We want a reception robot with a screen for a face: no arms, it drives up to visitors, greets them with a nod, answers questions on a chest screen and leads them to a room. Clinics, hotels and office lobbies keep asking, because their front desks are unstaffed half the day. Count on 200 a year. I'd like parts cost around €4,000 a robot and no more than €60,000 of tooling for the whole thing.

It works indoors on hard floors and short carpet, with ramps up to 1:12 and square 5 mm door sills that it has to get over from standstill. It walks people at 0.6 m/s and must turn on the spot within 600 mm, because lobbies are full of queue posts. Keep it under 1.5 m tall and under 40 kg so two people can lift it into a van. It must notice glass doors and stairs. If the power fails or someone hits the stop, it halts within 200 mm on the level and stays put on the ramp. Children will touch it, so nothing on the moving head may pinch a finger. It has to run 8 hours on a charge and dock by itself. Use a 25.2 V pack like our other machines; the electronics people reckon on 57 W average. The chest screen goes on a VESA 100 pattern so we can change supplier.

We do assembly, wiring and testing ourselves, with a small machine shop. Around us we have the usual suppliers: casting, machining, sheet metal, plastics moulding and forming, printing, extrusions, welding, wire work, painting and plating, and circuit boards.

The designer's answer:

**What the lobby asks of the base**

I allow 36 kg, or 353 N. A 1:12 ramp pulls back with 29 N, and rolling drag adds perhaps 7 N. The sill is harder. With 50 mm castor wheels, a 5 mm square edge needs 0.75 of the castor's load as a horizontal push. I also take a 50 N push at the top of the head, about 1.34 m up, as the load on neck and frame.

**Turning within 600 mm**

Two driven wheels let the robot turn on the spot, but only an axle near the middle keeps the swept circle small. With the axle 150 mm further back, the front of the skirt would sweep a radius of at least 338 mm, or 676 mm across. With it near the middle, the bulges over the wheels sweep just under 500 mm. One castor stands in front and two behind.

Each wheel is a 6.5 inch hub motor rated at 5 N·m, with no gearbox or belt to fit. The ramp needs 36 N x 0.085 m / 2 = 1.5 N·m a wheel. Each motor has a spring-applied 2 N·m brake that closes when power goes. Together they give 2 x 2 / 0.085 = 47 N, more than the ramp's 29 N.

**Five wheels on an uneven floor**

Five rigid contacts would lose traction. At the foot of a 1:12 ramp the castors would hold a fixed drive wheel about 5 mm off the floor. So each hub motor sits in a milled aluminium carrier on two hardened 12 mm rods, with 8 mm of travel down, 12 mm up and 3 mm more into rubber. Two springs of 18 N and about 41 N of wheel and carrier weight press each tyre down with 77 N. That leaves about 199 N on the castors.

Soft springs alone would leave a tall body leaning on two rear castors 90 mm apart. A 10 mm anti-roll bar makes both wheels rise together, so the 336 mm track steadies the body sideways.

**Weight low, scanner in the waist**

The base plate is 10 mm steel, laser cut and tapped. The 3.8 kg battery hangs through a bay in it on a tray that comes out downward. Above the plate, an aluminium deck on the four guide rods carries the wheel driver, computer and boards.

The laser scanner looks out of a slit all round the body. A window in the front shell alone would leave it blind behind. The price is that everything above stands on four 12 mm steel posts, each hiding 4 to 6 degrees of view. The 50 N push on the head makes about 48 N·m at the foot of these posts. Over their 118 mm spacing that is some 200 N a post, or 10 MPa in an M6 screw, against 640 MPa yield in class 8.8.

A scanner sees neither glass nor stairs. Six ultrasonic pairs cover glass. Five floor-edge sensors look down at 28 degrees; the middle one sees the floor about 180 mm ahead of the front castor's contact, once that wheel trails. A depth camera looks forward from the waist.

**A head that only nods**

Panning would take a second motor and wider shoulders. The wheels already turn the robot, so one bus servo nods the head 15 degrees each way. Even with all 1.8 kg of head 80 mm in front of the axis it would need 1.4 N·m, against 1.5 N·m rated.

The servo sits on one cheek of a folded steel yoke, and a 698 ball bearing carries the other side. Polyurethane buffers stop the head 2 degrees past its range. The 50 N push, 0.24 m above the axis, puts 50 x 0.24 / 0.049 = 245 N on the pair. Short of the buffers, the same 12 N·m falls on the servo, whose peak is 4.4 N·m; it needs a slipping clutch, which isn't in the model yet.

For fingers, the surfaces that pass each other at the neck are round about the nod axis, so their gaps hardly change as the head moves. A drum-shaped cover shuts in yoke, servo and stops, and a chin guard follows it with a 2 mm gap.

**Shells on a small tooling budget**

Injection moulds for a torso 613 mm tall and a bell 311 mm tall would eat the €60,000. Printing shells that size 200 times a year would eat the unit price. So the large shells are vacuum formed in 3 mm ABS, routed and mostly painted: skirt, bell, wheel covers, waist ring, torso halves and hatch. Forming wants draft and soft edges, so the bell flares down to its rim and the torso halves swell slightly toward their seam. Forming gives no bosses either, so printed PA12 rails and brackets are bonded inside.

Four smaller pieces have detail on both faces and earn a mould: head bezel, head rear shell, neck liner and neck cover. They have walls of 2 to 3 mm, draft and rounded inside corners.

The metal frames and brackets are laser-cut sheet, bent where needed, some with clinch nuts. They need no tooling. Round posts, guide rods, stub axle and bearing housing are turned.

**Screens, power and cables**

A 13.3 inch display bolts to a VESA 100 carrier. A smoked acrylic panel with a touch foil covers it and lifts off four magnets.

The pack holds 25.2 V x 20 Ah = 504 Wh. Two brass strips at the back meet the dock, and two infrared receivers guide the robot to it. The stop button cuts the wheel drive, drops the brakes and cuts the nod servo; the computers stay on.

The main loom climbs through slots behind the scanner. The head's cable passes close to the nod axis, so nodding barely moves it. The skirt's ten sensors end in one plug, and so do the hatch's switches and fan.

**Building and servicing it**

The base is built upward from the plate: castors, rods, wheel units, anti-roll bar, electronics deck, scanner. The battery goes in from below, then the skirt. The bell drops over from above. Waist, torso frame and screen follow, and the torso halves slide on from the sides. The head is built on the bench, lowered in and held by two screws from below.

A door in the bell reaches the main fuse and the board plugs. The hatch reaches the main board and the two head screws. Battery and castors need the skirt off.

**Check against the brief**

- Height under 1.5 m: met, 1,350 mm, and about 1,353 mm at the highest point of the nod.
- Turning within 600 mm: met as drawn, just under 500 mm; the wider base with its soft edge has to stay within 600 mm. The body is 456 mm wide and 426 mm deep.
- Mass under 40 kg: to be weighed. I estimate 36 kg as drawn, so the wider base, soft edge, larger castors and larger pack must together add less than 4 kg.
- 0.6 m/s: met on the level, at 404 degrees a second on 170 mm tyres. Down a ramp I hold it to 0.35 m/s, which stays open: the buyer has to agree to it, or the brakes must be stronger.
- Ramp 1:12: met, 1.5 N·m a wheel against 5 N·m rated; the brakes hold it.
- Sill of 5 mm from rest: to be tested. The front castor carries about 111 N and needs 84 N; the tyres grip with 92 N if friction is 0.6. With 7 N of drag on top of the 84 N, only 1 N is to spare, so the castors need larger wheels.
- Stop within 200 mm on the level: met, 0.6² x 36 / (2 x 47) = 0.138 m, plus about 12 mm if the brakes take 20 ms to close.
- 8 hours at 57 W: met only with a new pack, 504 / 57 = 8.8 h. Once a tenth of its capacity is gone it falls short; to last down to 80% it must grow to 23 Ah.
- 25.2 V pack and VESA 100: met.
- Short carpet, glass, stairs, docking and finger safety: to be tested.
- Safe for children who push it or stand in its way: missed. 20 N from behind at mid-face height lifts the rear castors, and the skirt is hard.
- Parts cost and tooling: not costed; suppliers' prices have to be added up against €4,000 and €60,000 before release. Formed shells, printed brackets, laser-cut frames and a single head axis serve them.

The weak spot is tipping. I estimate the centre of mass 327 mm up and 9 mm behind the axle. The front castor then resists 353 N x 114 mm less 2 x 77 N x 105 mm, or 24 N·m, before the rear castors lift. That is only 20 N from behind at mid-face height, 1.19 m up, and a hard shove there will put the robot over. Before release the base must grow wider, at the cost of the slim body, with two castors in front and two behind, as far out as the 600 mm circle allows, and with more wheel travel for the foot of a ramp. Skirt, soft edge and swivelling take some 90 mm of the 300 mm radius, so six wheels 60 degrees apart put the tipping edges about 210 x 0.87 = 183 mm out. The 50 N push on the head would need 50 x 1.34 / 353 = 190 mm; 40 N needs 152 mm, and pushing from every side has to prove that. Those widths count the full weight: while the tyres carry 154 N of it, the castors on the pushed side already lift at 199 x 0.183 / 1.34 = 27 N. The new springs and wheel travel have to be worked out so that the robot then settles back. A harder shove will still put the robot over. Also, a power-off stop from 0.6 m/s going down a 1:12 ramp takes about 400 mm, so the navigation computer holds the robot to 0.35 m/s down the ramps marked in its map. From that speed it stops in about 145 mm, or 195 mm if the wider base brings it to 40 kg. The skirt is rigid and has no bumper. Before release it needs a soft edge all round, clear of the view of the skirt's ten sensors, that cuts the drive and drops the brakes on touch; its blow on a child's leg at 0.6 m/s has to be measured. None of these changes to base and skirt is in the model yet: it still has the narrow base with three castors, the shorter wheel travel and the rigid skirt without a soft edge.

design.py (build123d, millimetres) builds the pieces and their assembly, and ends with product, the parts list, where each made piece names the folder of its shop programs. Its other words: bodies: what moves as one, the first standing still; joins: how the copies of a body hold; joints: a tree, each at 0 in the pose drawn; stops: copies that meet at the end of a range; loops: pins that close a linkage; rolls: how it runs on the floor; springs: their two ends; cables: drawn only; order: each copy with the way it comes from, and how far; show: about six seconds of the product at work; along: threaded on before the wire is fixed; bends: pressed aside as the other moves; yearly: how many are made in a year; spec: the ratings, loads, sizes and flows of such a product; drives: what moves each axis. Part 1 of 4:

FILE: design.py
"""Reception and guide robot: two hub motors, three castors, a chest screen and a nodding face screen."""

import functools
import math
from bisect import bisect
from itertools import accumulate

from build123d import *


# The origin lies on the floor under the middle of the drive axle; the robot faces -y.

# ---- Formed shells
WALL = 3
PRINT_WALL = 2
SEAM = 1
BOND = 0.15  # adhesive between a shell and what is bonded to it
SKIRT_Z, SKIRT_TOP, SKIRT_EDGE = 38, 98, 6
BELL_Z, BELL_TOP, BELL_EDGE = SKIRT_TOP + SEAM, 410, 6
WAIST_Z, WAIST_TOP, WAIST_EDGE = 429, 532, 5
TORSO_Z, TORSO_TOP = WAIST_TOP + SEAM, 1146
MID_Y = 10  # the widest line of every section
OVAL = 0.2  # share of an ellipse in each section, which crowns its four sides
# z, half width, front y, back y, fullness in front, fullness behind
COLUMN = [(30, 150, -158, 198, 3.7, 3.3), (60, 160, -173, 206, 3.7, 3.3),
          (98, 167, -188, 213, 3.7, 3.3),  # the bell flares down to its rim for draft
          (160, 165, -186, 211, 3.7, 3.3), (225, 162, -181, 208, 3.9, 3.5), (300, 156, -171, 198, 4.4, 3.9), (360, 152, -163, 185, 4.9, 4.3),
          (420, 150, -157, 171, 5.2, 4.7), (480, 148, -151, 158, 5.4, 5.0), (535, 146, -146, 152, 5.4, 5.2), (605, 145, -141, 151, 5.4, 5.4),
          (700, 144, -134, 151, 5.6, 5.4), (965, 137, -114, 151, 5.6, 5.4), (1200, 128, -98, 150, 5.6, 5.4)]
ARCH_Y, ARCH_Z, ARCH_R, ARCH_X = -13, 140, 120, 203  # the round face of each wheel bulge
ARCH_BLEND = ((54, 0.6), (150, 2.1), (100, 0.9))  # length and fullness of the bulge's run-out: forward, upward, backward
ARCH_FLARE = 0.06  # the arch runs on straight below its centre, with draft
FENDER_Z, FENDER_SQUASH, FENDER_EDGE, FENDER_TUCK = 105, 1.3, 8, 6  # the same bulge in the skirt
COVER_RIM, COVER_CROWN, COVER_FOOT = 7, 228, (9, -2)  # flat rim; x of the crown; radius and centre height of the dome's foot
BELL_OPENING = (252, -126, 130, 80)  # width, front y, back y, corner radius
BELL_SCREWS = [(s * x, y) for s in (-1, 1) for x, y in ((100, -120), (98, 128))]
WAIST_OPENING = (248, -98, 108, 45)
WAIST_SCREWS = [(s * x, y) for x, y in ((30, -116), (66, 123)) for s in (-1, 1)]  # the front pair holds the torso halves too
LINER_T, LINER_INSET = 2, 7
DOOR_W, DOOR_Z, DOOR_TOP, DOOR_R, DOOR_T = 160, 222, 372, 14, 2  # service door in the back of the bell
DOOR_LAP, DOOR_LEDGE, DOOR_SCREW_IN = 10, 7, 12
INSERT_HOLE, INSERT_L = 4, 6  # heat-set inserts M3

# ---- Raised back panel and grilles of the torso
PANEL_RISE, PANEL_RAMP, PANEL_BACK_LESS = 12, 19, 0.25  # it stands out a quarter less at the back than at the sides
PANEL_Z, PANEL_TOP, PANEL_TOP_FALL = 567, 1083, 9  # the top edge falls forward by this angle
PANEL_FRONT, PANEL_LEAN, PANEL_CORNERS = -9, 6.5, (55, 75)  # front edge at PANEL_Z; corner radii below and above
GRILLE_Y, GRILLE_Z, GRILLE_RINGS, GRILLE_PITCH, GRILLE_HOLE = 68, 630, 6, 6.2, 3.5
TORSO_LEVELS = range(TORSO_Z - 11, TORSO_TOP + 12, 6)
SEAM_RIDGE = (0.7, 45)  # height and run-out of the draft at the centre seam
SIDE_EYE = (MID_Y, 545, 37, 19)  # y, z, length, height
SIDE_EYE_SLOT, SIDE_EYE_DEEP, EYE_LEAD_Z = (30, 12), 13, 555
SEAM_PLATE, SEAM_PLATE_Z, SEAM_SCREW_X, SPOT_FACE = (44, 16, 8), (548, 1112), 12, (8, 0.4)  # across the back seam
SHELL_BRACKET = (32, 35, 4)  # width, height, sole; each side of the front seam

# ---- Chest and shoulders: one line seen from the side
CHEST_LEAN, CHEST_T = 7, 3
CHEST_Y, CHEST_Z = -80, 656  # where the flat chest runs into the curved ledge
CHEST_LENGTH, LEDGE_R = 308, 58
SHOULDER_ARCS = [(290, 31), (125, 70), (230, 90)]  # radius, and the lean that each arc ends at
LINER_Z, POCKET_WALL = 964, 2.5
POCKET_W, POCKET_BACK, POCKET_CORNER, POCKET_ROUND, POCKET_DRAFT = 218, 116, 45, 20, 1.2
TRIM_END_Y = 120  # behind this the white shell rises flush with the black liner
POCKET_WINDOW = (130, 1080, 1138.5, 6)  # width, bottom, top, corner radius: the neck's drum swings into it

# ---- Windows
DEPTH_WINDOW, DEPTH_Z, DEPTH_FACE_Y, WINDOW_T = (195, 35), 484, -155, 2
WINDOW_SPIGOT, WINDOW_SLOT = ([size + more for size in DEPTH_WINDOW] for more in (3, 3.6))  # of the surround, and in the waist ring
CAMERA_EYES, APERTURE = (-42, 16, 42), 12
SONAR_WINDOW, SONAR_Z = (110, 25), 342
SONAR_CAN, SONAR_HOLE, SONAR_PITCH = 16, 16.2, 30
SKIRT_SONAR_X, REAR_SONAR_X, SKIRT_SONAR_Z = (-100, 0, 100), (-85, 85), 84
# Floor-edge sensors: x, z, bearing from straight ahead. They see the floor 175 or more before a wheel gets there, and a stop from 0.6 m/s takes 150.
CLIFFS = [(-186, 88, -15), (0, 60, 0), (186, 88, 15), (-150, 88, -160), (150, 88, 160)]
CLIFF_D, CLIFF_HOLE, CLIFF_DEEP, CLIFF_DIP = 8, 8.2, 16, 28  # they look down by this angle
SONAR_DEEP, STUD_L = 20, 35
DOCK_EYES, DOCK_EYE_D, DOCK_EYE_HOLE, DOCK_EYE_DEEP, DOCK_EYE_SINK = [(-14, 126), (14, 126)], 5, 5.2, 8, 2  # they home on the dock's beams
DOCK_W, DOCK_Z, DOCK_TOP, DOCK_Y, DOCK_R = 90, 83, 137, 237, 16
STRIP_Z, STRIP_W, STRIP_T, STRIP_SINK = (104, 117), 7, 1, 0.5

# ---- Head: its own x across, y behind the face, z up the face
HEAD_LEAN, NOD_Y, NOD_Z = 11, 65, 1102
HEAD_WALL = 2.5
CORNER_R, ROOT_R = 1.5, 0.6  # inside corners of the head's shells and the neck liner: between walls, and at bosses and screw wells
# depth, half width, bottom, top, crest over the camera, corner radius
BEZEL_ROWS = ((0, 100, -1, 289, 305.6, 14), (6, 102.4, -6, 292, 306.3, 17), (14, 103.2, -11, 295, 306.6, 20), (25, 103.6, -15, 298.5, 306.8, 22),
              (36, 104, -18, 301.5, 307, 23), (47, 104.3, -19, 304, 307.2, 23), (58, 104.6, -20, 306, 307.4, 23))
REAR_ROWS = ((31, 104.3, -19, 306.5, 308, 23), (58, 103.6, -13, 305.5, 307, 23), (80, 103, -8, 304, 305, 23), (100, 102.3, -4, 301, 301.5, 24),
             (117, 101.3, 0, 296, 296, 25), (128, 99.5, 3, 290, 290, 26), (140, 94, 9, 278, 278, 26))
HEAD_SEAM, HEAD_SEAM_KNEE, HEAD_SEAM_TOP, HEAD_GAP = 35, 205, (55, 298), 0.5
JAW_BACK, ARCH_START, ARCH_MID, ARCH_END = 60, 80, (86, 152), (150, 184)  # the arch under the back of the head
HOOD_W, HOOD_BACK, HOOD_Z = 124, 112, 80  # the neck
DRUM_R, DRUM_BACK = 62, 138  # the foot of the neck is round about the nod axis, so its gap to the pocket's rim stays too narrow for a finger
THROAT_W = 110  # opening for the yoke
GLASS, GLASS_Z, GLASS_R, GLASS_T, LCD = (181, 270), 145, 7, 8, (169, 236, 3)
FACE_EYE_D, FACE_EYE_UP = 4, 127  # light sensor in the border of the glass
LENS_D, LENS_Z, LENS_FAIRING, LENS_DEEP = 14, 295, 18, 22
HEAD_GRILLE, HEAD_GRILLE_RINGS, HEAD_GRILLE_PITCH, HEAD_GRILLE_HOLE = (76, 231), 4, 4.8, 2.5
PIVOT, NOD = (86, 70), 15  # the nod axis in the head, and its range each way

# ---- Running gear
TRACK, TYRE_D, TYRE_W = 336, 170, 52  # 6.5 inch hub motors
AXLE_Z = TYRE_D / 2
AXLE_D, AXLE_FLATS = 16, 13
WHEEL_SLOT, SKIRT_CUT = (58, 170, 7), 12
ROD_X, ROD_Y, ROD_D = 120, 42, 12  # guide rods of the suspension, hardened and ground shafting
SPIGOT_D, SPIGOT_PLAY, SPIGOT_SHORT = 9, 0.03, 1  # their ends sit in reamed holes of base plate and deck
CIRCLIP, ROD_WASHER, WASHER_6 = (10, 20, 1.2), (24, 13, 2.5), (17, 6.4, 3)  # DIN 6799, ISO 7089 and DIN 7349
DROOP, LIFT, BUMP = 8, 12, 3  # wheel travel: down, for a 13 mm step under a castor; freely up; on into the rubber of the bump stop
BUMP_PAD, BUMP_STUD = (20, 10), (8, 28)
SLIDER_W, SLIDER_L, SLIDER_H, SLIDER_R = 36, 112, 64, 8
SLIDER_FOOT, SLIDER_RELIEF = 50, 2  # its middle dips into a notch of the base plate, and its ends land on the plate
SLIDER_Z = AXLE_Z - AXLE_FLATS / 2 + 0.5  # half a millimetre short of the clamp plate, which so squeezes the axle
SLIDER_TOP = SLIDER_Z + SLIDER_H
BUSH_D, BUSH_L, BUSH_SEAT, BUSH_PLAY = 21, 57, 21.1, 0.04  # LM12LUU; its retaining compound cures with the carrier on the rods
CLAMP_T, CLAMP_L, CLAMP_SCREWS = 10, 46, (18, 30)  # its screws are tightened to 5 N m
# The springs and the wheels' own weight press the tyres down with 77 N each, and leave the castors 200 N; a rocking body unloads them as fast as its weight comes over, so it doesn't flop.
SPRING_D, SPRING_WIRE, SPRING_COILS, SPRING_FREE, SPRING_L = 18, 1.6, 8, 58, 47  # 1.6 N/mm and 18 N
ROLL_D, ROLL_X, ROLL_ARM, ROLL_BEND = 10, 88, 104, 20  # anti-roll bar: both wheels rise together, and the whole track steadies the body sideways
ROLL_BLOCK, ROLL_PLAY, ROLL_SLOT = (15, 46, 10), 0.3, 14  # half a bearing; a shoe on each carrier is twice as high
ROLL_BEARING_X, ROLL_BEARING_SCREWS, SHOE_SCREWS, SHOE_FLOOR = 60, 28, 34, 3
SLEEVE, SLEEVE_HOLE = (8, 6.2, 2 * ROLL_BLOCK[2]), 8.1  # the screws of bearings and shoes clamp steel sleeves, not the plastic
ROLL_Z, SHOE_TOP = SLIDER_TOP + ROLL_BLOCK[2], SLIDER_TOP + 2 * ROLL_BLOCK[2]
CASTORS = [(0, -120), (-45, 155), (45, 155)]  # as far out as the skirt's floor goes
CASTOR_D, CASTOR_W, CASTOR_TRAIL, CASTOR_SCREWS, CASTOR_HOLE, CASTOR_PLATE_T = 50, 16, 15, 38, 80, 2.5

# ---- Frame of the base
PLATE_T = 10
PLATE_TOP = SLIDER_Z + SLIDER_RELIEF - DROOP
PLATE_Z = PLATE_TOP - PLATE_T
PLATE_OUTLINE = [(80, -146), (136, -96), (136, -27), (99, -27), (99, 27), (136, 27), (136, 124), (70, 180)]
CABLE_RELIEF, TRUNK_SLOT = (87, 24), (90, 120)  # under the cables of each axle: inner x, width; the way down to the skirt
STAY_Z, STAY_GAP, STAY_NOTCH = 108, 1, (84, 198)  # the ring behind the bell's rim; its notch for the dock's terminals: width, front y
STAY_OPENING = [(70, -165), (98, -92), (198, -92), (198, 92), (142, 92), (132, 110), (104, 110), (104, 160), (55, 184)]
STAY_SCREWS = [(s * x, y) for s in (-1, 1) for x, y in ((112, -104), (116, 122))]
DECK_Z, DECK_T, DECK_OUTLINE = 200, 4, (272, -150, 182, 55)
DECK_TOP = DECK_Z + DECK_T
SCAN_Z, SCAN_OUTLINE = 385, (264, -132, 142, 36)
SCAN_TOP = SCAN_Z + DECK_T
THIN_DECK_T, WAIST_PLATE_Z = 3, 434
WAIST_PLATE_TOP, TORSO_PLATE_TOP = WAIST_PLATE_Z + THIN_DECK_T, WAIST_TOP - WALL
TORSO_PLATE_Z, TORSO_PLATE_OUTLINE = TORSO_PLATE_TOP - THIN_DECK_T, (264, -125, 132, 62)
POST_D, POSTS = 16, [(s * 118, y) for s in (-1, 1) for y in (-80, 92)]
SLIT_POST_D, SLIT_POSTS = 12, [(s * 115, y) for s in (-1, 1) for y in (-50, 68)]
RODS = [(i * ROD_X, j * ROD_Y) for i in (-1, 1) for j in (-1, 1)]
BUMP_STOPS = [(s * ROD_X, 0) for s in (-1, 1)]
SKIRT_SCREWS = [(s * x, y) for s in (-1, 1) for x, y in ((101, -66), (101, 76))]
LOOM_SLOT = (22, 50, 104, 8)  # in line with the scanner, so that the loom shades only 5 degrees of its view
MOTOR_SLOT_X, REAR_SLOT, DECK_SLOT = 88, (90, 135), (18, 44)
LOOM_PITCH, GROMMET_HOLE = 8, 12
EDGE, TAP_DEPTH, CORE_BEYOND = 0.5, 17, 5  # chamfer of turned pieces; blind threads, and the core hole beyond them
SPACER_BORE = 8
SPACERS = {4: (7, 5, 10), 6: (10, 8, 14)}  # hexagon spacers by thread: across flats, stud, depth of the female end
CLINCH_HOLE = {3: 4.2, 4: 5.4, 5: 6.4}  # shanks of self-clinching nuts and standoffs

# ---- Battery and electronics of the base
BATTERY, BATTERY_Y, BATTERY_BAY = (140, 170, 85), 9, (152, 180, 4)  # it goes up through the base plate on its tray
TRAY_T, TRAY_W, TRAY_LIP = 2, 188, 22
STRAP_Y, STRAP_W, STRAP_SCREW_X, PAD_T, PAD_FITTED = (-40, 58), 25, 86, 6, 4
COMPUTER, COMPUTER_AT, COMPUTER_SCREWS = (104, 100, 42), (-50, -84), (80, 112)
DRIVER, DRIVER_AT, DRIVER_SCREWS = (126, 97, 31), (0, 34), (140, 60)
LIDAR_D, LIDAR_Y, LIDAR_BASE, LIDAR_H, LIDAR_SCREW_R = 72, -85, 22, 41, 26
BOARD_T, BOARD_LIFT, BOARD_MARGIN = 1.6, 8, 5
POWER_BOARD, POWER_AT = (150, 80), (0, 132)
POWER_PLUGS = {"battery": (-55, 32), "driver": (-55, -32), "dock": (-13, 33), "socket": (-13, 22), "switch": (4, 10), "stop": (-1, -23),
               "right brake": (-30.5, 3.3), "left brake": (-21.5, 3.3), "release": (-12.5, 3.3), "link": (-13, -35),
               "torso": (67, 16), "computer": (67, -10), "motion": (67, -22)}
MOTION_BOARD, MOTION_AT = (80, 100), (60, -84)
MOTION_PLUGS = {"power": (-20, 43), "stop": (-8, 43), "servo": (6, 43), "driver": (21, 43),
                "link": (-34, 26), "computer": (-34, 11), "right eye": (-34, 0), "left eye": (-34, -11),
                "home 1": (34, 34), "home 2": (34, 24), "skirt": (34, -18), "sonar 6": (7, -43)}
CAMERA, CAMERA_Y, CAMERA_SCREWS = (165, 40, 30), -151, 90  # depth camera; y of its face, which a foam baffle seals to the window
BRACKET_W, BRACKET_FOOT, BRACKET_SCREWS = 110, 47, 90
CAMERA_BACKED = 17  # the camera stands so far back while the waist ring goes on
SOCKET, PLUG = (22, 36, 12), (20, 31, 8)  # the connector on the skirt and on the hatch
SKIRT_SOCKET_AT, HATCH_SOCKET_AT = (10, 10), (10, 692)

# ---- Frame of the torso
SHEET_T = 2  # brackets and carriers
FRAME_T, FRAME_X, FRAME_BACK, FRAME_LIP = 2.5, 100, 132, 23
NECK_T, NECK_TOP = 5, 958
FRAME_TOP = NECK_TOP - NECK_T
FOOT_Y, FOOT_SCREWS = (-55, 85), [(s * 84, y) for s in (-1, 1) for y in (-20, 65)]
HEADER_Y, NECK_SCREWS = (-8, 105), [(s * 84, y) for s in (-1, 1) for y in (12, 90)]
SCREEN, SCREEN_UP, VESA = (180, 300, 13), 156, 100  # 13.3 inch, VESA 100; up the chest from the ledge
FOIL, SCREEN_GAP = (186, 306, 0.3), 1.5  # the touch foil is laminated to the back of the chest panel
SCREEN_BACK = CHEST_T + SCREEN_GAP + SCREEN[2]
CARRIER_W, CARRIER_UP, FLANGE_X = 246, (-24, 288), 116
CARRIER_SCREWS_UP, RAIL_UP, RAIL_SCREWS_UP, RAIL_SINK = (-12, 276), (8, 262), (38, 230), 6.5
RAIL_X, RAIL_FACE = 105, CHEST_T + 0.5
MAGNET, KEEPER, MAGNETS_UP = (12, 3), (16, 1.5), (20, 250)  # they hold the chest panel, which comes off with a suction cup
SCREEN_PLUG, FOIL_SLOT = (0, SCREEN_UP + 100), (0, 16)
MAIN_BOARD, MAIN_SCREWS, MAIN_LIFT, MAIN_SOCKETS = (80, 130), (68, 116), 6, (57, 12)  # the rows of sockets: from its middle, height
SPEAKER, SPEAKER_SCREWS = (64, 28), 78
HATCH_W, HATCH_Z, HATCH_TOP, HATCH_R, HATCH_Y, HATCH_DEEP = 162, 665, 950, 14, 161, 10
HATCH_MID = (HATCH_Z + HATCH_TOP) / 2
HATCH_SCREW_X, HATCH_SCREW_Z = 68, (690, 811, 925)
BACK_SCREW_Z, BACK_TAB_T = (750, 868), 6  # the back rails' own screws
WELL, WELL_T, WELL_Z, WELL_SCREWS = (112, 88, 14), 3, 868, (80, 106)  # wider than a palm
SWITCH_AT, SOCKET_AT, RELEASE_AT = (-42, -28), (42, -28), (42, 28)
STOP_D, STOP_KEY, RELEASE_D = 22, (3.2, 24.1), 12  # IEC 60947-5-1: the keyway's width, and the size over it
STOP_DEEP, SWITCH_DEEP, SOCKET_DEEP, RELEASE_DEEP = 38, 17, 13, 20  # behind the floor of the well
FAN, FAN_Z, FAN_SCREWS = (60, 15), 750, 50
LINER_SCREWS = [(s * 62, y) for s in (-1, 1) for y in (5, 75)]
YOKE_OPENING = (92, 76, 104, 4)

# ---- Neck and inside of the head
YOKE_X, YOKE_BACK, YOKE_R, YOKE_WEB = 35, 38, 19, (-102, -8)  # about the nod axis
CHEEK_OUTLINE = [(22, YOKE_WEB[0]), (12, -60), (-16, -58), (-24, -48), (-YOKE_R, 0), (8, 17)]
NECK_POST, NECK_POST_SCREWS = (40, 20, 100), 24  # sawn from 100 x 20 flat bar
NECK_POST_Y = NOD_Y + YOKE_BACK - SHEET_T - NECK_POST[1] / 2
YOKE_SCREWS, COWL_SCREWS = [(s * 12, up) for s in (-1, 1) for up in (55, 90)], (20, 72)  # above the neck plate
NECK_HOLE = (34, 88, 20)  # one each side of the post
COWL_W, COWL_R, COWL_FRONT, COWL_GAP = 102, 66, 8, 2  # the neck's cover, about the nod axis: 25 stay between its column and the chin at the stop
COWL_T, COWL_EDGE, COWL_DRAFT, COWL_SHUT = 2, 3, 1, 3  # its mould opens along y, and shuts at 3 degrees along its rim
COWL_TOP = [(-70, -62), (-39, -6.5), (44, -2), (44, -20)]
GUARD_W, GUARD_SCREWS = 103, [(s * 30, 24) for s in (-1, 1)]  # closes the throat under the chin, up to the cover's drum
FILLER, FILLER_R = (53, 66, 30), 58  # behind each corner of the hood: from x, to x, front edge behind the nod axis; its radius about that axis
SERVO, SERVO_NOSE, SERVO_SCREWS = (36, 30, 50), 13, [(s * 10, z) for s in (-1, 1) for z in (-15, -32)]
SERVO_ACCESS = 8  # holes in the head bracket's arm, through which the servo's screws are driven
HORN_D, HORN_SCREW_R, ARM_X, ARM_R = 20, 7, 41, 62
BEARING, HOUSING_D, HOUSING_L, HOUSING_SCREW_R = (8, 19, 6), 34, 9, 13.5  # 698
STUB_PILOT, STUB_FLANGE, STUB_SCREW_R = 10, (29, 3), 11
BUFFER_D, BUFFER_L, BUFFER_R, BUFFER_LEAN, OVERRUN = 13, 9, 49, 16, 2  # they lie so many degrees ahead of plumb under the axis
STOP_POST_D = 12
ARM_OUTLINE = [(None, -22), (-32, -63), (24, -63), (24, -30), (16, 16), (None, 42)]
BRACKET_HOLES = [(s * 25, z) for s in (-1, 1) for z in (60, 100)]
CARRIER_Y, CARRIER_T, HEAD_CARRIER = 20, SHEET_T, (176, 16, 250)  # width, bottom, top
BEZEL_SCREWS = [(s * 79, z) for s in (-1, 1) for z in (65, 235)]
REAR_SCREWS = [(s * 78, z) for s in (-1, 1) for z in (30, 150)]
FACE_BOARD, FACE_BOARD_Z, FACE_BOARD_SCREWS, FACE_SOCKETS, FACE_PLUG = (90, 60), 190, (80, 50), (25, 8), (0, 135)
MIC_Y, MIC_Z, MIC_R, MIC_HOLE, MIC_SCREWS = 88, 287, 27, 1.5, 28  # MIC_Z: the underside of the duct block
MIC_CAPSULE, MIC_DUCT, MIC_BOSS, GASKET_T, GASKET_FITTED = (6, 4.4), 3, 8, 3, 2
MIC_BOARD_TOP = MIC_Z - GASKET_FITTED - MIC_CAPSULE[1]
HEAD_SPEAKER = (46, 14)


# ================================================================ Shapes that several pieces share

def sin(degrees):
    return math.sin(math.radians(degrees))


def cos(degrees):
    return math.cos(math.radians(degrees))


def tan(degrees):
    return math.tan(math.radians(degrees))


def block(x0, x1, y0, y1, z0, z1):
    return Solid.make_box(x1 - x0, y1 - y0, z1 - z0, Plane((x0, y0, z0)))


def rod(d, start, way, length):
    return Solid.make_cylinder(d / 2, length, Plane(start, z_dir=way))


def drill(d, places, way=(0, 0, 1), depth=20):
    """Holes in the part being built, from each place along one way."""
    add([rod(d, (*p, -1)[:3], way, depth) for p in places], mode=Mode.SUBTRACT)


def corners(dx, dy, x=0, y=0):
    return [(x + i * dx / 2, y + j * dy / 2) for i in (-1, 1) for j in (-1, 1)]


def ring_of(count, radius, x=0, y=0, start=0):
    return [(x + radius * cos(start + 360 * k / count), y + radius * sin(start + 360 * k / count)) for k in range(count)]


def grille(rings, pitch, x, y):
    return [(x, y), *(p for k in range(1, rings + 1) for p in ring_of(6 * k, k * pitch, x, y))]


def row_at(rows, at):
    """The row between the given ones, on curves that never overshoot them."""
    k = min(max(bisect([r[0] for r in rows], at) - 1, 0), len(rows) - 2)
    rate = lambda i: [(v - u) / (rows[i + 1][0] - rows[i][0]) for u, v in zip(rows[i], rows[i + 1])]
    slope = lambda i: [2 * p * q / (p + q) if p * q > 0 else 0 for p, q in zip(rate(max(i - 1, 0)), rate(min(i, len(rows) - 2)))]
    h = rows[k + 1][0] - rows[k][0]
    t = (at - rows[k][0]) / h
    return [(1 + 2 * t) * (1 - t) ** 2 * a + t * (1 - t) ** 2 * h * p + t * t * (3 - 2 * t) * b + t * t * (t - 1) * h * q
            for a, b, p, q in zip(rows[k], rows[k + 1], slope(k), slope(k + 1))][1:]


def bulge(x, y, z):
    """The column's side, drawn out to the round face over each wheel."""
    dy, low = y - ARCH_Y, z < SKIRT_TOP - SEAM / 2
    dz = FENDER_SQUASH * (z - FENDER_Z) if low else max(z - ARCH_Z, 0)
    flare = 0 if low else ARCH_FLARE * 12 * math.log1p(math.exp((ARCH_Z - z) / 12))
    face = ARCH_X - FENDER_TUCK * (max(SKIRT_TOP - z, 0) / (SKIRT_TOP - SKIRT_Z)) ** 1.5 * low
    rho = math.hypot(dy, dz, 1)
    length, full = (a + (b - a) * (max(dz, 0) / rho) ** 2.5 for a, b in zip(ARCH_BLEND[0 if dy < 0 else 2], ARCH_BLEND[1]))
    t = (rho - ARCH_R - flare) / length
    if t >= 1:
        return x
    x += (face - x) * ((1 - t) ** 3 * (1 + full * t) if t > 0 else 1 - (3 - full) * t + 3 * t * t)
    crown = FENDER_EDGE + flare + (COVER_CROWN - 2 - ARCH_X - FENDER_EDGE) * max(1 - (rho / ARCH_R) ** 2, 0) ** (1.5 if low else 1)
    return x if x < face else face + crown * math.tanh((x - face) / crown)


@functools.cache
def outline(z, count=480):
    """The right half of the column's section at z, from the middle of the front to the middle of the back."""
    half, front, back, n_front, n_back = row_at(COLUMN if z < SKIRT_TOP - SEAM / 2 else [row for row in COLUMN if row[0] >= SKIRT_TOP], z)
    points = []
    for k in range(count + 1):
        s, c = sin(180 * k / count), -cos(180 * k / count)
        depth, n = (MID_Y - front, n_front) if c < 0 else (back - MID_Y, n_back)
        r = OVAL + (1 - OVAL) * (abs(s) ** n + abs(c) ** n) ** (-1 / n)
        y = MID_Y + depth * r * c
        points.append((bulge(half * r * s, y, z), y))
    return points


@functools.cache
def normals(z):
    """For each point of the outline: its outward direction in plan, and how much a wall's slope widens it in plan."""
    here, found = outline(z), []
    line = [(-here[1][0], here[1][1]), *here, (-here[-2][0], here[-2][1])]
    for (x0, y0), (x, y), (x1, y1), (xa, ya) in zip(line, here, line[2:], outline(z + 0.1)):
        length = math.hypot(x1 - x0, y1 - y0)
        nx, ny = (y1 - y0) / length, (x0 - x1) / length
        found.append((nx, ny, math.hypot(1, ((xa - x) * nx + (ya - y) * ny) / 0.1)))
    return found


def spaced(z, points, count, bend=0):
    """So many of the points at even steps along the outline; closer together in its corners, by bend."""
    here, ways = outline(z), [math.atan2(nx, -ny) for nx, ny, _ in normals(z)]
    turns = [abs(math.remainder(b - a, math.tau)) for a, b in zip(ways, ways[1:])]
    eased = [sum(turns[max(k - 6, 0):k + 7]) / 13 for k in range(len(turns))]
    run = [0, *accumulate(math.dist(a, b) + bend * t for a, b, t in zip(here, here[1:], eased))]
    spots = [(bisect(run, s := run[-1] * k / count) - 1, s) for k in range(1, count)]
    between = lambda i, f: tuple(a + (b - a) * f for a, b in zip(points[i], points[i + 1]))
    return [points[0], *(between(i, (s - run[i]) / (run[i + 1] - run[i])) for i, s in spots), points[-1]]


def inset_outline(z, inset, rounding=0):
    """The outline behind a wall, and drawn in by the rounding of an edge, which is less where the wall leans."""
    return [(x - nx * (way := inset * lean + rounding / lean), y - ny * way) for (x, y), (nx, ny, lean) in zip(outline(z), normals(z))]


def section(z, inset, count, rounding=0):
    right = spaced(z, inset_outline(z, inset, rounding), count, 60)
    points = [(-x, y, z) for x, y in right[:0:-1]] + [(x, y, z) for x, y in right[:-1]]
    return Wire([Edge.make_spline(points, periodic=True, parameters=list(range(len(points) + 1)))])


def sections(z0, z1, inset=0, edge=0, count=24, step=14):
    """The column's sections from z0 to z1, set in by inset; edge rounds the end at z1."""
    way = math.copysign(1, z1 - z0)
    stations = [(z1 - way * edge * (sin(75) - sin(a)), edge * (1 - cos(a))) for a in (75, 50, 25, 0)] if edge else [(z1, 0)]
    z, pace = stations[-1][0], edge / 2 or step
    while abs(z0 - z) > 1.4 * pace:
        z, pace = z - way * pace, min(pace * 1.4, step)
        stations.append((z, 0))
    return [section(z, inset, count, rounding) for z, rounding in [(z0, 0), *stations[::-1]]]


@functools.cache
def column(*sizes, **options):
    return Solid.make_loft(sections(*sizes, **options))


def skin_at(z, x=None, y=None, back=False, inset=0):
    """The point of the column at height z with that x (in front, or at the back) or that y (on the right), and the way out of it in plan."""
    line = [(*p, *n[:2]) for p, n in zip(inset_outline(z, inset), normals(z))][::-1 if back else 1]
    i, value = (1, y) if x is None else (0, abs(x))
    a, b = next((a, b) for a, b in zip(line, line[1:]) if b[i] >= value)
    px, py, nx, ny = (u + (v - u) * (value - a[i]) / (b[i] - a[i]) for u, v in zip(a, b))
    side = math.copysign(1, x or 1)
    return Vector(side * px, py, z), Vector(side * nx, ny, 0).normalized()


def torso_wall_at(z, x, back, inset):
    """The point of the torso's front or back wall near the centre seam."""
    (point, way), (height, run_out) = skin_at(z, x=x, back=back, inset=inset), SEAM_RIDGE
    return point + way * height * max(1 - abs(x) / run_out, 0) ** 2


def seam_screw_seat(z):
    """y of the spot face under a screw of the back seam."""
    return round(torso_wall_at(z, SEAM_SCREW_X, True, 0).Y - SPOT_FACE[1], 1)


def panel_rise(y, z, inset):
    """How far the raised back panel stands out of the torso at y, z."""
    def round_corner(a, b, r):
        return r - math.hypot(r - a, r - b) if a < r and b < r else min(a, b)

    behind = (y - PANEL_FRONT) * cos(PANEL_LEAN) - (z - PANEL_Z) * sin(PANEL_LEAN)
    under = (PANEL_TOP - z) * cos(PANEL_TOP_FALL) - (COLUMN[-1][3] - y) * sin(PANEL_TOP_FALL)
    inside = min(round_corner(behind, z - PANEL_Z + PANEL_RAMP / 3, PANEL_CORNERS[0]), round_corner(behind, under + PANEL_RAMP / 3, PANEL_CORNERS[1]))
    t = min(max((inside - inset / 3) / PANEL_RAMP, 0), 1)
    return PANEL_RISE * t * t * (3 - 2 * t)


def torso_section(z, inset, past):
    """The section of one torso half at z, running on past the centre seam."""
    height, run_out = SEAM_RIDGE
    points = [(x + nx * (rise := panel_rise(y, z, inset) * (1 - PANEL_BACK_LESS * ny * ny) + height * max(1 - x / run_out, 0) ** 2), y + ny * rise)
              for (x, y), (nx, ny, _) in zip(inset_outline(z, inset), normals(z))]
    points = spaced(z, points, 80)
    lean = 2 * height / run_out * past
    return Edge.make_spline([(x, y, z) for x, y in [(-past, points[0][1] - lean), *points, (-past, points[-1][1] + lean)]], parameters=list(range(83)))


def torso_wall():
    edges = [(torso_section(z, 0, 6), torso_section(z, WALL, 6)) for z in TORSO_LEVELS]
    return Solid.make_loft([Wire([a, Edge.make_line(a @ 1, b @ 1), b, Edge.make_line(b @ 0, a @ 0)]) for a, b in edges])


def chest_point(up, behind=0):
    """y, z of the place so far up the flat chest from the ledge's curve and so far behind its face."""
    return (CHEST_Y + up * sin(CHEST_LEAN) + behind * cos(CHEST_LEAN), CHEST_Z + up * cos(CHEST_LEAN) - behind * sin(CHEST_LEAN))


def ledge_point(lean, behind=0):
    y, z = chest_point(0, -LEDGE_R)
    return (y + (LEDGE_R + behind) * cos(lean), z - (LEDGE_R + behind) * sin(lean))


def chest_line(behind):
    """The side view's line from the ledge up the chest and over the shoulder, so far behind the face: lines (two points) and arcs (three)."""
    tip = ledge_point(90, behind)
    line = [[(tip[0] - 30, tip[1]), tip], [tip, ledge_point(45, behind), chest_point(0, behind)], [chest_point(0, behind), chest_point(CHEST_LENGTH, behind)]]
    lean = CHEST_LEAN
    for radius, end in SHOULDER_ARCS:
        (y, z), r = line[-1][-1], radius - behind
        line.append([(y + r * (cos(lean) - cos(a)), z + r * (sin(a) - sin(lean))) for a in (lean, (lean + end) / 2, end)])
        lean = end
    return line + [[line[-1][-1], (200, line[-1][-1][1])]]


def wire_of(line, plane=Plane.YZ):
    """Lines (two points) and arcs (three points) on a plane."""
    line = [[plane.from_local_coords(p) for p in part] for part in line]
    return Wire([Edge.make_line(*part) if len(part) == 2 else Edge.make_three_point_arc(*part) for part in line])


def across(line, *closing, half=250):
    """The side view's region inside a line and its closing points, as a solid across the whole width."""
    points = [line[-1][-1], *closing, line[0][0]]
    return Solid.extrude(Face(wire_of(line + [list(pair) for pair in zip(points, points[1:])], Plane.YZ.offset(-half))), (2 * half, 0, 0))


def under_chest(behind):
    return across(chest_line(behind), (200, TORSO_Z), (chest_line(behind)[0][0][0], TORSO_Z))


def shell_trim():
    """The cut edge of a torso half: behind the chest panel and under the neck liner, then up flush at the back."""
    line = chest_line(CHEST_T + 2 * BOND)[:-2]
    (y0, z0), (radius, _), start = line[-1][-1], SHOULDER_ARCS[-1], SHOULDER_ARCS[-2][1]
    r = radius - CHEST_T - 2 * BOND
    end = math.degrees(math.acos(cos(start) - (TRIM_END_Y - y0) / r))
    line.append([(y0 + r * (cos(start) - cos(a)), z0 + r * (sin(a) - sin(start))) for a in (start, (start + end) / 2, end)])
    y, z = line[-1][-1]
    return line + [[(y + 12 * (cos(a) - cos(end)), z + 12 * (sin(end) - sin(a))) for a in (end, (end + 15) / 2, 15)]]


def opening(width, front, back, radius):
    with BuildSketch() as sketch:
        with Locations((0, (front + back) / 2)):
            RectangleRounded(width, back - front, radius)
    return sketch.sketch


def sonar_places():
    """Where each ultrasonic pair looks out, the bell's last: z points out of the shell, x runs through both cans."""
    spots = [(*skin_at(SKIRT_SONAR_Z, x=x, back=back), 1) for back, xs in ((False, SKIRT_SONAR_X), (True, REAR_SONAR_X)) for x in xs] + [(*skin_at(SONAR_Z, x=0), -1)]
    return [Plane(point - way * sunk, x_dir=(-way.Y, way.X, 0), z_dir=way) for point, way, sunk in spots]


def cliff_places():
    """Where each floor-edge sensor looks out of the skirt, along its z."""
    return [Plane(skin_at(z, x=x, back=abs(turn) > 90)[0], z_dir=(sin(turn) * cos(CLIFF_DIP), -cos(turn) * cos(CLIFF_DIP), -sin(CLIFF_DIP))) for x, z, turn in CLIFFS]


def sonar_holes(planes):
    return [(p.from_local_coords((s * SONAR_PITCH / 2, 0, 8)), -p.z_dir) for p in planes for s in (-1, 1)]


# ================================================================ Shells

SKIRT_ROOM = (SKIRT_TOP - SEAM + 0.2, SKIRT_Z + WALL, WALL, SKIRT_EDGE - 2, 44, 3)
BELL_ROOM = (BELL_Z - 1, BELL_TOP - WALL, WALL, BELL_EDGE - WALL, 44)
WAIST_ROOM = (WAIST_Z - 1, WAIST_TOP - WALL, WALL, WAIST_EDGE - WALL, 24, 3)


def make_skirt():
    with BuildPart() as skirt:
        add(column(SKIRT_TOP - SEAM, SKIRT_Z, 0, SKIRT_EDGE, 44, 3))
        add(column(*SKIRT_ROOM), mode=Mode.SUBTRACT)
        with BuildSketch(Plane.XY.offset(SKIRT_Z - 1)):
            with Locations((-TRACK / 2, 0), (TRACK / 2, 0)):
                RectangleRounded(*WHEEL_SLOT)
            with Locations(*CASTORS):
                Circle(CASTOR_HOLE / 2)
        extrude(amount=SKIRT_CUT + 1, mode=Mode.SUBTRACT)
        drill(4.5, [(x, y, SKIRT_Z - 1) for x, y in SKIRT_SCREWS], depth=5)
        add([rod(SONAR_HOLE, p, way, 20) for p, way in sonar_holes(sonar_places()[:-1])], mode=Mode.SUBTRACT)
        add([rod(CLIFF_HOLE, p.origin + p.z_dir * 6, -p.z_dir, 16) for p in cliff_places()], mode=Mode.SUBTRACT)
    return skirt.part


def door_outline(grow=0, radius=None):
    """The service door's opening seen from behind, on a plane inside the bell."""
    return Plane.XZ.offset(-150) * opening(DOOR_W + 2 * grow, DOOR_Z - grow, DOOR_TOP + grow, radius or DOOR_R + grow)


def door_prism(*sizes):
    return Solid.extrude(door_outline(*sizes).face(), (0, 80, 0))


def make_bell():
    with BuildPart() as bell:
        add(column(BELL_Z, BELL_TOP, 0, BELL_EDGE, 44))
        add(column(*BELL_ROOM), mode=Mode.SUBTRACT)
        add(block(-ARCH_X, ARCH_X, -300, 300, 0, 500), mode=Mode.INTERSECT)
        extrude(Pos(0, 0, BELL_TOP - WALL - 1) * opening(*BELL_OPENING), amount=WALL + 2, mode=Mode.SUBTRACT)
        drill(4.5, [(x, y, BELL_TOP - WALL - 1) for x, y in BELL_SCREWS], depth=WALL + 2)
        add([rod(SONAR_HOLE, p, way, 20) for p, way in sonar_holes(sonar_places()[-1:])], mode=Mode.SUBTRACT)
        drill(3.4, [(0, DOCK_Y, z) for z in STRIP_Z], (0, -1, 0), 40)
        drill(DOCK_EYE_HOLE, [(x, DOCK_Y, z) for x, z in DOCK_EYES], (0, -1, 0), 40)
        add(door_prism(), mode=Mode.SUBTRACT)
    return bell.part


def bell_back(inset):
    """The back of the bell round the service door as a solid, set in by inset."""
    low, high, half = DOOR_Z - 2 * DOOR_LAP, DOOR_TOP + 1.5 * DOOR_LAP, DOOR_W / 2 + 2 * DOOR_LAP
    levels = [[skin_at(low + (high - low) * k / 12, x=half * i / 6, back=True, inset=inset)[0] for i in range(-6, 7)] for k in range(13)]
    closings = [Wire.make_polygon([row[-1], (half, 140, row[0].Z), (-half, 140, row[0].Z), row[0]], close=False) for row in levels]
    return Solid.make_loft([Wire([Edge.make_spline(row, parameters=list(range(13))), *closing.edges()]) for row, closing in zip(levels, closings)])


def door_screws():
    """Each screw of the service door stands square on its face."""
    planes = []
    for x, z in corners(DOOR_W - 2 * DOOR_SCREW_IN, DOOR_TOP - DOOR_Z - 2 * DOOR_SCREW_IN, 0, (DOOR_Z + DOOR_TOP) / 2):
        (point, way), (above, _), (below, _) = (skin_at(z + dz, x=x, back=True) for dz in (0, 1, -1))
        planes.append(Plane(point, z_dir=(above - below).cross(Vector(way.Y, -way.X, 0))))
    return planes


def make_door_frame():
    """Bonded inside the bell; its ledge stands in the opening and carries the door."""
    glued = WALL + 1.3 * BOND
    with BuildPart() as frame:
        add(bell_back(glued) & door_prism(DOOR_LAP))
        add(bell_back(DOOR_T) & door_prism(-0.3))
        add(bell_back(glued + PRINT_WALL), mode=Mode.SUBTRACT)
        add(door_prism(-DOOR_LEDGE, 34), mode=Mode.SUBTRACT)
        add([rod(9, p.origin - p.z_dir * (DOOR_T + 1), -p.z_dir, INSERT_L + 1) for p in door_screws()])
        add([rod(INSERT_HOLE, p.origin, -p.z_dir, 15) for p in door_screws()], mode=Mode.SUBTRACT)
    return frame.part


def make_service_door():
    with BuildPart() as door:
        add(bell_back(0) & door_prism(-SEAM / 2))
        add(bell_back(DOOR_T), mode=Mode.SUBTRACT)
        add([rod(3.4, p.origin + p.z_dir, -p.z_dir, 5) for p in door_screws()], mode=Mode.SUBTRACT)
    return door.part


def cover_dome(inset, bottom):
    """The wheel cover's dome about its own origin, z outward: round above, straight below, with a steep foot."""
    foot_r, foot_z = COVER_FOOT
    x, top = ARCH_R - COVER_RIM - foot_r, COVER_CROWN - ARCH_X
    rise = top - foot_r - foot_z
    between = (x * x + rise * rise) / (2 * rise)
    centre, join = foot_z + rise - between, math.degrees(math.asin(x / between))
    start = math.degrees(math.acos((WALL - inset - foot_z) / (foot_r - inset)))
    foot = [(x + (foot_r - inset) * sin(a), foot_z + (foot_r - inset) * cos(a)) for a in (start, (start + join) / 2, join)]
    crown = [((between + foot_r - inset) * sin(a), centre + (between + foot_r - inset) * cos(a)) for a in (join, join / 2, 0)]
    half = Face(wire_of([foot, crown, [crown[2], (0, WALL - inset)], [(0, WALL - inset), foot[0]]], Plane.XZ))
    with BuildPart() as dome:
        revolve(half, Axis.Z, 180)
        extrude([half, half.mirror(Plane.YZ)], amount=bottom, dir=(0, -1, 0))
    return dome.part


def make_wheel_cover():
    with BuildPart() as cover:
        with BuildSketch():
            Circle(ARCH_R)
            Rectangle(2 * ARCH_R, ARCH_R, align=(Align.CENTER, Align.MAX))
        extrude(amount=WALL)
        add(cover_dome(0, ARCH_R))
        add(cover_dome(WALL, ARCH_R), mode=Mode.SUBTRACT)
        split(bisect_by=Plane.XZ.offset(ARCH_Z - BELL_Z), keep=Keep.BOTTOM)
    return cover.part


def make_slit_liner():
    with BuildPart() as liner:
        extrude(Pos(0, 0, -BELL_TOP) * Face(section(BELL_TOP, LINER_INSET, 24)), amount=LINER_T, dir=(0, 0, 1))
        drill(4.5, BELL_SCREWS)
        drill(SLIT_POST_D + 2, SLIT_POSTS)
        drill(LIDAR_D + 4, [(0, LIDAR_Y)])
        extrude(loom_slot(), amount=LINER_T, mode=Mode.SUBTRACT)
    return liner.part


def make_waist_ring():
    with BuildPart() as ring:
        add(column(WAIST_Z, WAIST_TOP, 0, WAIST_EDGE, step=3))
        add(column(*WAIST_ROOM), mode=Mode.SUBTRACT)
        extrude(Pos(0, 0, WAIST_TOP - WALL - 1) * opening(*WAIST_OPENING), amount=WALL + 2, mode=Mode.SUBTRACT)
        drill(4.5, [(x, y, WAIST_TOP - WALL - 1) for x, y in WAIST_SCREWS], depth=WALL + 2)
        with BuildSketch(Plane.XZ.offset(110)):
            with Locations((0, DEPTH_Z)):
                SlotOverall(*WINDOW_SLOT)
        extrude(amount=60, mode=Mode.SUBTRACT)
    return ring.part


@functools.cache
def make_left_torso_half():
    """The robot's left, at +x."""
    with BuildPart() as half:
        add(torso_wall())
        trim = shell_trim()
        keep = across(trim, (200, trim[-1][-1][1]), (200, TORSO_Z), (trim[0][0][0], TORSO_Z)) & block(SEAM / 2, 200, -200, 200, TORSO_Z, TORSO_TOP)
        with BuildPart(mode=Mode.PRIVATE) as cutters:
            with BuildSketch(Plane.XZ.offset(-110)):
                with Locations((0, HATCH_MID)):
                    RectangleRounded(HATCH_W + 2 * SEAM, HATCH_TOP - HATCH_Z + 2 * SEAM, HATCH_R + SEAM)
            extrude(amount=-60)
            with BuildSketch(Plane.YZ.offset(120)):
                with Locations(SIDE_EYE[:2]):
                    SlotOverall(*SIDE_EYE_SLOT)
            extrude(amount=40)
        add(keep - cutters.part, mode=Mode.INTERSECT)
        drill(GRILLE_HOLE, [(130, y, z) for y, z in grille(GRILLE_RINGS, GRILLE_PITCH, GRILLE_Y, GRILLE_Z)], (1, 0, 0), 30)
        drill(3.4, [(SEAM_SCREW_X, 140, z) for z in SEAM_PLATE_Z], (0, 1, 0))
        drill(SPOT_FACE[0], [(SEAM_SCREW_X, seam_screw_seat(z), z) for z in SEAM_PLATE_Z], (0, 1, 0), 3)
    return half.part


def make_right_torso_half():
    return mirror(make_left_torso_half(), Plane.YZ)


def seam_plate(z):
    """Lies inside the back seam and is screwed to both halves."""
    width, height, thick = SEAM_PLATE
    rows = [[torso_wall_at(z + dz, width * k / 8, True, WALL + 0.02) for k in range(-4, 5)] for dz in (-height / 2, height / 2)]
    y = round(torso_wall_at(z, SEAM_SCREW_X, True, WALL).Y - thick, 1)
    with BuildPart() as plate:
        add(Solid.make_loft([Wire.make_polygon([*row, (row[-1].X, y, row[0].Z), (row[0].X, y, row[0].Z)]) for row in rows], ruled=True))
        drill(INSERT_HOLE, [(s * SEAM_SCREW_X, y - 1, z) for s in (-1, 1)], (0, 1, 0))
    return plate.part


def make_lower_seam_plate():
    return seam_plate(SEAM_PLATE_Z[0])


def make_upper_seam_plate():
    return seam_plate(SEAM_PLATE_Z[1])


@functools.cache
def make_left_shell_bracket():
    """Bonded inside a torso half beside the front seam, and screwed down through the waist ring."""
    def behind_wall(inset, half, low):
        rows = [[torso_wall_at(z, x + half * k / 2, False, inset) for k in range(-2, 3)] for z in (low, TORSO_Z + height)]
        return Solid.make_loft([Wire.make_polygon([*row, (row[-1].X, y + 8, row[0].Z), (row[0].X, y + 8, row[0].Z)]) for row in rows], ruled=True)

    (width, height, sole), (x, y) = SHELL_BRACKET, WAIST_SCREWS[1]
    with BuildPart() as bracket:
        add(behind_wall(WALL + BOND, width / 2, TORSO_Z))
        add(behind_wall(WALL + BOND + PRINT_WALL, width / 2 - PRINT_WALL, TORSO_Z + sole), mode=Mode.SUBTRACT)
        add(across([[(y + 8, TORSO_Z + sole), (y - 18, TORSO_Z + height)]], (y + 9, TORSO_Z + height)), mode=Mode.SUBTRACT)
        add(rod(10, (x, y, WAIST_TOP), (0, 0, 1), SEAM + 1))
        drill(4.5, [(x, y, WAIST_TOP - 1)], depth=sole + 3)
    return bracket.part


def make_right_shell_bracket():
    return mirror(make_left_shell_bracket(), Plane.YZ)


def chest_outline():
    """The chest panel's right edge from its top to its tip: x, and the way along the middle of the sheet from the start of the ledge."""
    mid = LEDGE_R + CHEST_T / 2
    flat = [(skin_at(z, y=y)[0].X, up) for up in (CHEST_LENGTH * k / 8 for k in range(8, 0, -1)) for y, z in [chest_point(up, CHEST_T / 2)]]
    leans = [CHEST_LEAN + 7 * k for k in range(11)]
    curve = [(skin_at(z, y=y)[0].X, -mid * math.radians(a - CHEST_LEAN)) for a in leans for y, z in [ledge_point(a, CHEST_T / 2)]]
    y_end, z_end = ledge_point(90, CHEST_T / 2)
    tip = []
    for x in (curve[-1][0] * k / 5 for k in range(4, -1, -1)):
        ahead = skin_at(z_end, x=x)[0].Y - y_end
        tip.append((x, -mid * math.radians(90 - CHEST_LEAN) + (mid * math.asin(ahead / mid) if ahead > 0 else ahead)))
    return flat + curve + tip


def on_chest(x, way, behind):
    lean = CHEST_LEAN - math.degrees(way / (LEDGE_R + CHEST_T / 2))
    y, z = chest_point(way, behind) if way >= 0 else ledge_point(min(lean, 90), behind)
    return Vector(x, y - math.radians(max(lean - 90, 0)) * (LEDGE_R + CHEST_T / 2), z)

def make_chest_panel():
    right = chest_outline()
    right = [(right[0][0], right[0][1] + 20), *right]
    both = [(-x, way) for x, way in right[:-1]] + right[::-1]
    steps = [0, *accumulate(math.dist(a, b) for a, b in zip(both, both[1:]))]
    edge = Face.make_surface_from_curves(*(Edge.make_spline([on_chest(*p, behind) for p in both], parameters=steps) for behind in (-1, CHEST_T + 1)))
    front, back = chest_line(0)[:3], [part[::-1] for part in chest_line(CHEST_T)[2::-1]]
    sheet = across(front + [[front[-1][-1], back[0][0]]] + back)
    with BuildPart() as panel:
        add(min((s for side in sheet.split(edge, Keep.BOTH) for s in Compound(side if isinstance(side, list) else [side]).solids()), key=lambda s: s.bounding_box().size.X))
    return panel.part


def pocket(grow):
    """The pocket between the shoulders that the head nods in, grown by a wall."""
    with BuildPart() as hollow:
        with BuildSketch(Plane.XY.offset(LINER_Z + POCKET_WALL - grow)):
            with Locations((0, POCKET_BACK - 150)):
                RectangleRounded(POCKET_W + 2 * grow, 300 + 2 * grow, POCKET_CORNER + grow)
        extrude(amount=200, taper=-POCKET_DRAFT)
        fillet(hollow.faces().sort_by(Axis.Z)[0].edges(), POCKET_ROUND + grow)
    return hollow.part


def screw_well(cone):
    """The room for a screw's head, rounded at its floor."""
    return cone.fillet(ROOT_R, [cone.edges().filter_by(GeomType.CIRCLE).sort_by(SortBy.RADIUS)[0]])


def liner_solids():
    """What bounds the neck liner from above, what bounds it from below, and its outline."""
    wells = [screw_well(Solid.make_cone(4.6, 4.9, 10, Plane((x, y, NECK_TOP + POCKET_WALL)))) for x, y in LINER_SCREWS]
    cups = [Solid.make_cone(7, 7.3, 8, Plane((x, y, NECK_TOP))) for x, y in LINER_SCREWS]
    holes = [rod(4.5, (x, y, NECK_TOP), (0, 0, 1), 4) for x, y in LINER_SCREWS]
    slot = extrude(Pos(0, 0, LINER_Z) * opening(*YOKE_OPENING), amount=8, taper=-2, mode=Mode.PRIVATE)
    above = under_chest(0).cut(pocket(0), *wells, *holes, slot)
    with BuildPart() as below:
        add(under_chest(CHEST_T))
        add(pocket(POCKET_WALL), mode=Mode.SUBTRACT)
        fillet(below.edges(Select.NEW), CORNER_R)
        add(block(-250, 250, -200, 200, TORSO_Z, LINER_Z))
        add(cups, mode=Mode.SUBTRACT)
        fillet(below.edges(Select.NEW).group_by(Axis.Z)[-1], ROOT_R)
    inside = [tuple(skin_at(TORSO_TOP, y=y, inset=WALL + 0.6)[0])[:2] for y in (TRIM_END_Y - 1, TRIM_END_Y + 6, TRIM_END_Y + 13)]
    inside += [tuple(skin_at(TORSO_TOP, x=inside[-1][0] * k / 4, back=True, inset=WALL + 0.6)[0])[:2] for k in (3, 2, 1, 0)]
    right = [inside[0:3], inside[2:5], inside[4:7]]
    (x, y), left = inside[0], [[(-x, y) for x, y in arc[::-1]] for arc in right[::-1]]
    frame = [(-x, y), (-200, y), (-200, 200), (200, 200), (200, y), (x, y)]
    rim = Face(wire_of(right + left + [list(pair) for pair in zip(frame, frame[1:])], Plane.XY.offset(TORSO_TOP - 12)))
    return above - Solid.extrude(rim, (0, 0, 25)), below.part, column(LINER_Z - 30, TORSO_TOP + 10, step=45)


@functools.cache
def liner_moulding():
    above, below, plan = liner_solids()
    with BuildPart() as liner:
        add(above)
        add(below, mode=Mode.SUBTRACT)
        add(plan, mode=Mode.INTERSECT)
    return liner.part


def make_neck_liner():
    with BuildPart() as liner:
        add(liner_moulding())
        extrude(Plane.XZ.offset(-POCKET_BACK) * opening(*POCKET_WINDOW), amount=10, dir=(0, 1, 0), mode=Mode.SUBTRACT)
    return liner.part


def make_window_surround():
    w, h = DEPTH_WINDOW
    face = Plane((0, DEPTH_FACE_Y, DEPTH_Z), x_dir=(1, 0, 0), z_dir=(0, -1, 0))
    with BuildPart() as surround:
        with BuildSketch(face):
            SlotOverall(w + 5, h + 5)
        with BuildSketch(face.offset(-26)):
            SlotOverall(w + 22, h + 14)
        loft()
        add(column(DEPTH_Z - 35, DEPTH_Z + 35, -1.3 * BOND), mode=Mode.SUBTRACT)
        with BuildSketch(face.offset(-1)):  # spigot in the ring's slot
            SlotOverall(*WINDOW_SPIGOT)
        extrude(amount=-26)
        with BuildSketch(face):
            SlotOverall(w + 0.4, h + 0.4)
        extrude(amount=-WINDOW_T, mode=Mode.SUBTRACT)
        with BuildSketch(face):
            SlotOverall(CAMERA[0] + 4, CAMERA[2] + 2)
        extrude(amount=-30, mode=Mode.SUBTRACT)
        add(column(DEPTH_Z - 35, DEPTH_Z + 35, WALL + 2), mode=Mode.SUBTRACT)
    return surround.part


def make_camera_window():
    with BuildPart() as window:
        with BuildSketch():
            SlotOverall(*DEPTH_WINDOW)
        extrude(amount=WINDOW_T)
        drill(APERTURE, [(x, 0) for x in CAMERA_EYES])
    return window.part


def make_window_lens():
    """A clear pane before each eye of the depth camera."""
    with BuildPart() as lens:
        Cylinder(APERTURE / 2 - 0.1, WINDOW_T, align=(Align.CENTER, Align.CENTER, Align.MIN))
    return lens.part


def make_camera_baffle():
    """Foam between camera and window: no light of the projector gets across to the other two eyes."""
    with BuildPart() as baffle:
        with BuildSketch():
            SlotOverall(CAMERA[0] - 40, CAMERA[2] - 4)
        extrude(amount=GASKET_T)
        drill(APERTURE + 1, [(x, 0) for x in CAMERA_EYES])
    return baffle.part


def make_sonar_window():
    with BuildPart() as window:
        with BuildSketch(Plane.XZ.offset(140)):
            with Locations((0, SONAR_Z)):
                SlotOverall(*SONAR_WINDOW)
        extrude(amount=40)
        add(column(SONAR_Z - 25, SONAR_Z + 25, -2.5, count=44), mode=Mode.INTERSECT)
        add(column(SONAR_Z - 30, SONAR_Z + 30, -BOND, count=44), mode=Mode.SUBTRACT)
        add([rod(SONAR_CAN + 0.6, p, way, 20) for p, way in sonar_holes(sonar_places()[-1:])], mode=Mode.SUBTRACT)
    return window.part


def make_dock_block():
    with BuildPart() as dock:
        extrude(Pos(0, 0, DOCK_Z) * opening(DOCK_W, DOCK_Y - 60, DOCK_Y, DOCK_R), amount=DOCK_TOP - DOCK_Z)
        fillet(dock.edges().filter_by(Plane.XY), 7)
        for z in STRIP_Z:  # grooves that keep the strips level
            extrude(Pos(0, 0, z) * (opening(DOCK_W + 4, DOCK_Y - 62, DOCK_Y + 2, DOCK_R) - opening(DOCK_W - 2 * STRIP_SINK, DOCK_Y - 60, DOCK_Y - STRIP_SINK, DOCK_R - STRIP_SINK)),
                    amount=STRIP_W / 2 + 0.3, both=True, mode=Mode.SUBTRACT)
        levels = [(DOCK_Z - 1, BELL_Z), (BELL_Z, BELL_Z), (DOCK_TOP - 18, DOCK_TOP - 18), (DOCK_TOP + 1, DOCK_TOP + 1)]
        arcs = [[tuple(skin_at(at, x=x, back=True, inset=-1.5 * BOND)[0])[:2] for x in (-DOCK_W / 2 - 2, 0, DOCK_W / 2 + 2)] for _, at in levels]
        seats = [wire_of([a, [a[2], (a[2][0], 160)], [(a[2][0], 160), (a[0][0], 160)], [(a[0][0], 160), a[0]]], Plane.XY.offset(z)) for a, (z, _) in zip(arcs, levels)]
        add(Solid.make_loft(seats, ruled=True), mode=Mode.SUBTRACT)
        with BuildPart(mode=Mode.SUBTRACT):  # hollow behind, with a boss for each stud
            extrude(Pos(0, 0, DOCK_Z + PRINT_WALL) * opening(DOCK_W - 2 * PRINT_WALL - 1, DOCK_Y - 70, DOCK_Y - PRINT_WALL - STRIP_SINK, DOCK_R - PRINT_WALL),
                    amount=DOCK_TOP - DOCK_Z - 2 * PRINT_WALL)
            fillet(faces().filter_by(Plane.XY).edges(), 7 - PRINT_WALL)
            drill(8, [(0, DOCK_Y, z) for z in STRIP_Z], (0, -1, 0), 80)
            drill(DOCK_EYE_D + 2 * PRINT_WALL, [(x, DOCK_Y, z) for x, z in DOCK_EYES], (0, -1, 0), DOCK_EYE_SINK + DOCK_EYE_DEEP)
        drill(3.4, [(0, DOCK_Y, z) for z in STRIP_Z], (0, -1, 0), 40)
        drill(DOCK_EYE_HOLE, [(x, DOCK_Y, z) for x, z in DOCK_EYES], (0, -1, 0), 15)
    return dock.part


def make_dock_strip():
    width, y, r = DOCK_W - 2 * STRIP_SINK, DOCK_Y - STRIP_SINK, DOCK_R - STRIP_SINK
    with BuildPart() as strip:
        with BuildSketch():
            add(opening(width + 2 * STRIP_T, y - 60, y + STRIP_T, r + STRIP_T))
            add(opening(width, y - 59, y, r), mode=Mode.SUBTRACT)
            split(bisect_by=Plane.XZ.offset(-(y - r - 8)), keep=Keep.BOTTOM)
        extrude(amount=STRIP_W / 2, both=True)
        drill(3, [(0, y - 1, 0)], (0, 1, 0))
    return strip.part


# ================================================================ Head shells

def head_section(depth, half, low, high, crest, r, wall):
    """A rounded rectangle whose top swells to a crest over the camera."""
    side, k = half - r, r * (1 - math.sqrt(0.5))
    spread = LENS_FAIRING - wall / 2
    top = Edge.make_spline([(x, depth, high + (crest - high) * math.exp(-(x / spread) ** 2)) for x in (side * i / 12 for i in range(-12, 13))], parameters=list(range(25)))
    z = (top @ 1).Z
    right = [[(side, z), (half - k, z - k), (half, z - r)], [(half, z - r), (half, low + r)], [(half, low + r), (half - k, low + k), (side, low)]]
    left = [[(-x, z) for x, z in part[::-1]] for part in right[::-1]]
    return Wire([top, *wire_of([*right, [(side, low), (-side, low)], *left], Plane.XZ.offset(-depth)).edges()])


@functools.cache
def head_form(rows, wall=0):
    """A smooth solid through the head's rows, set in by a wall from its sides and from its narrow end; it runs 1 past its wide end."""
    (start, *_), (end, *_) = rows[0], rows[-1]
    way = 1 if rows[0][1] < rows[-1][1] else -1
    start, end = (start + wall, end + bool(wall)) if way > 0 else (start - bool(wall), end - wall)
    fine = [start + (end - start) * k / 200 for k in range(201)]
    run = [0, *accumulate(math.hypot(b - a, 2 * (row_at(rows, b)[0] - row_at(rows, a)[0])) for a, b in zip(fine, fine[1:]))]
    sections = []
    for depth in (fine[min(bisect(run, run[-1] * k / 9 - 1e-6), 200)] for k in range(10)):
        (half, low, high, crest, r), beside = row_at(rows, depth), row_at(rows, depth + 0.1)
        side, under, over, cap = (wall * math.hypot(1, min(abs(b - a) / 0.1, 0.8)) for a, b in zip((half, low, high, crest), beside))
        sections.append(head_section(depth, half - side, low + under, high - over, crest - cap, r - wall, wall))
    return Solid.make_loft(sections)
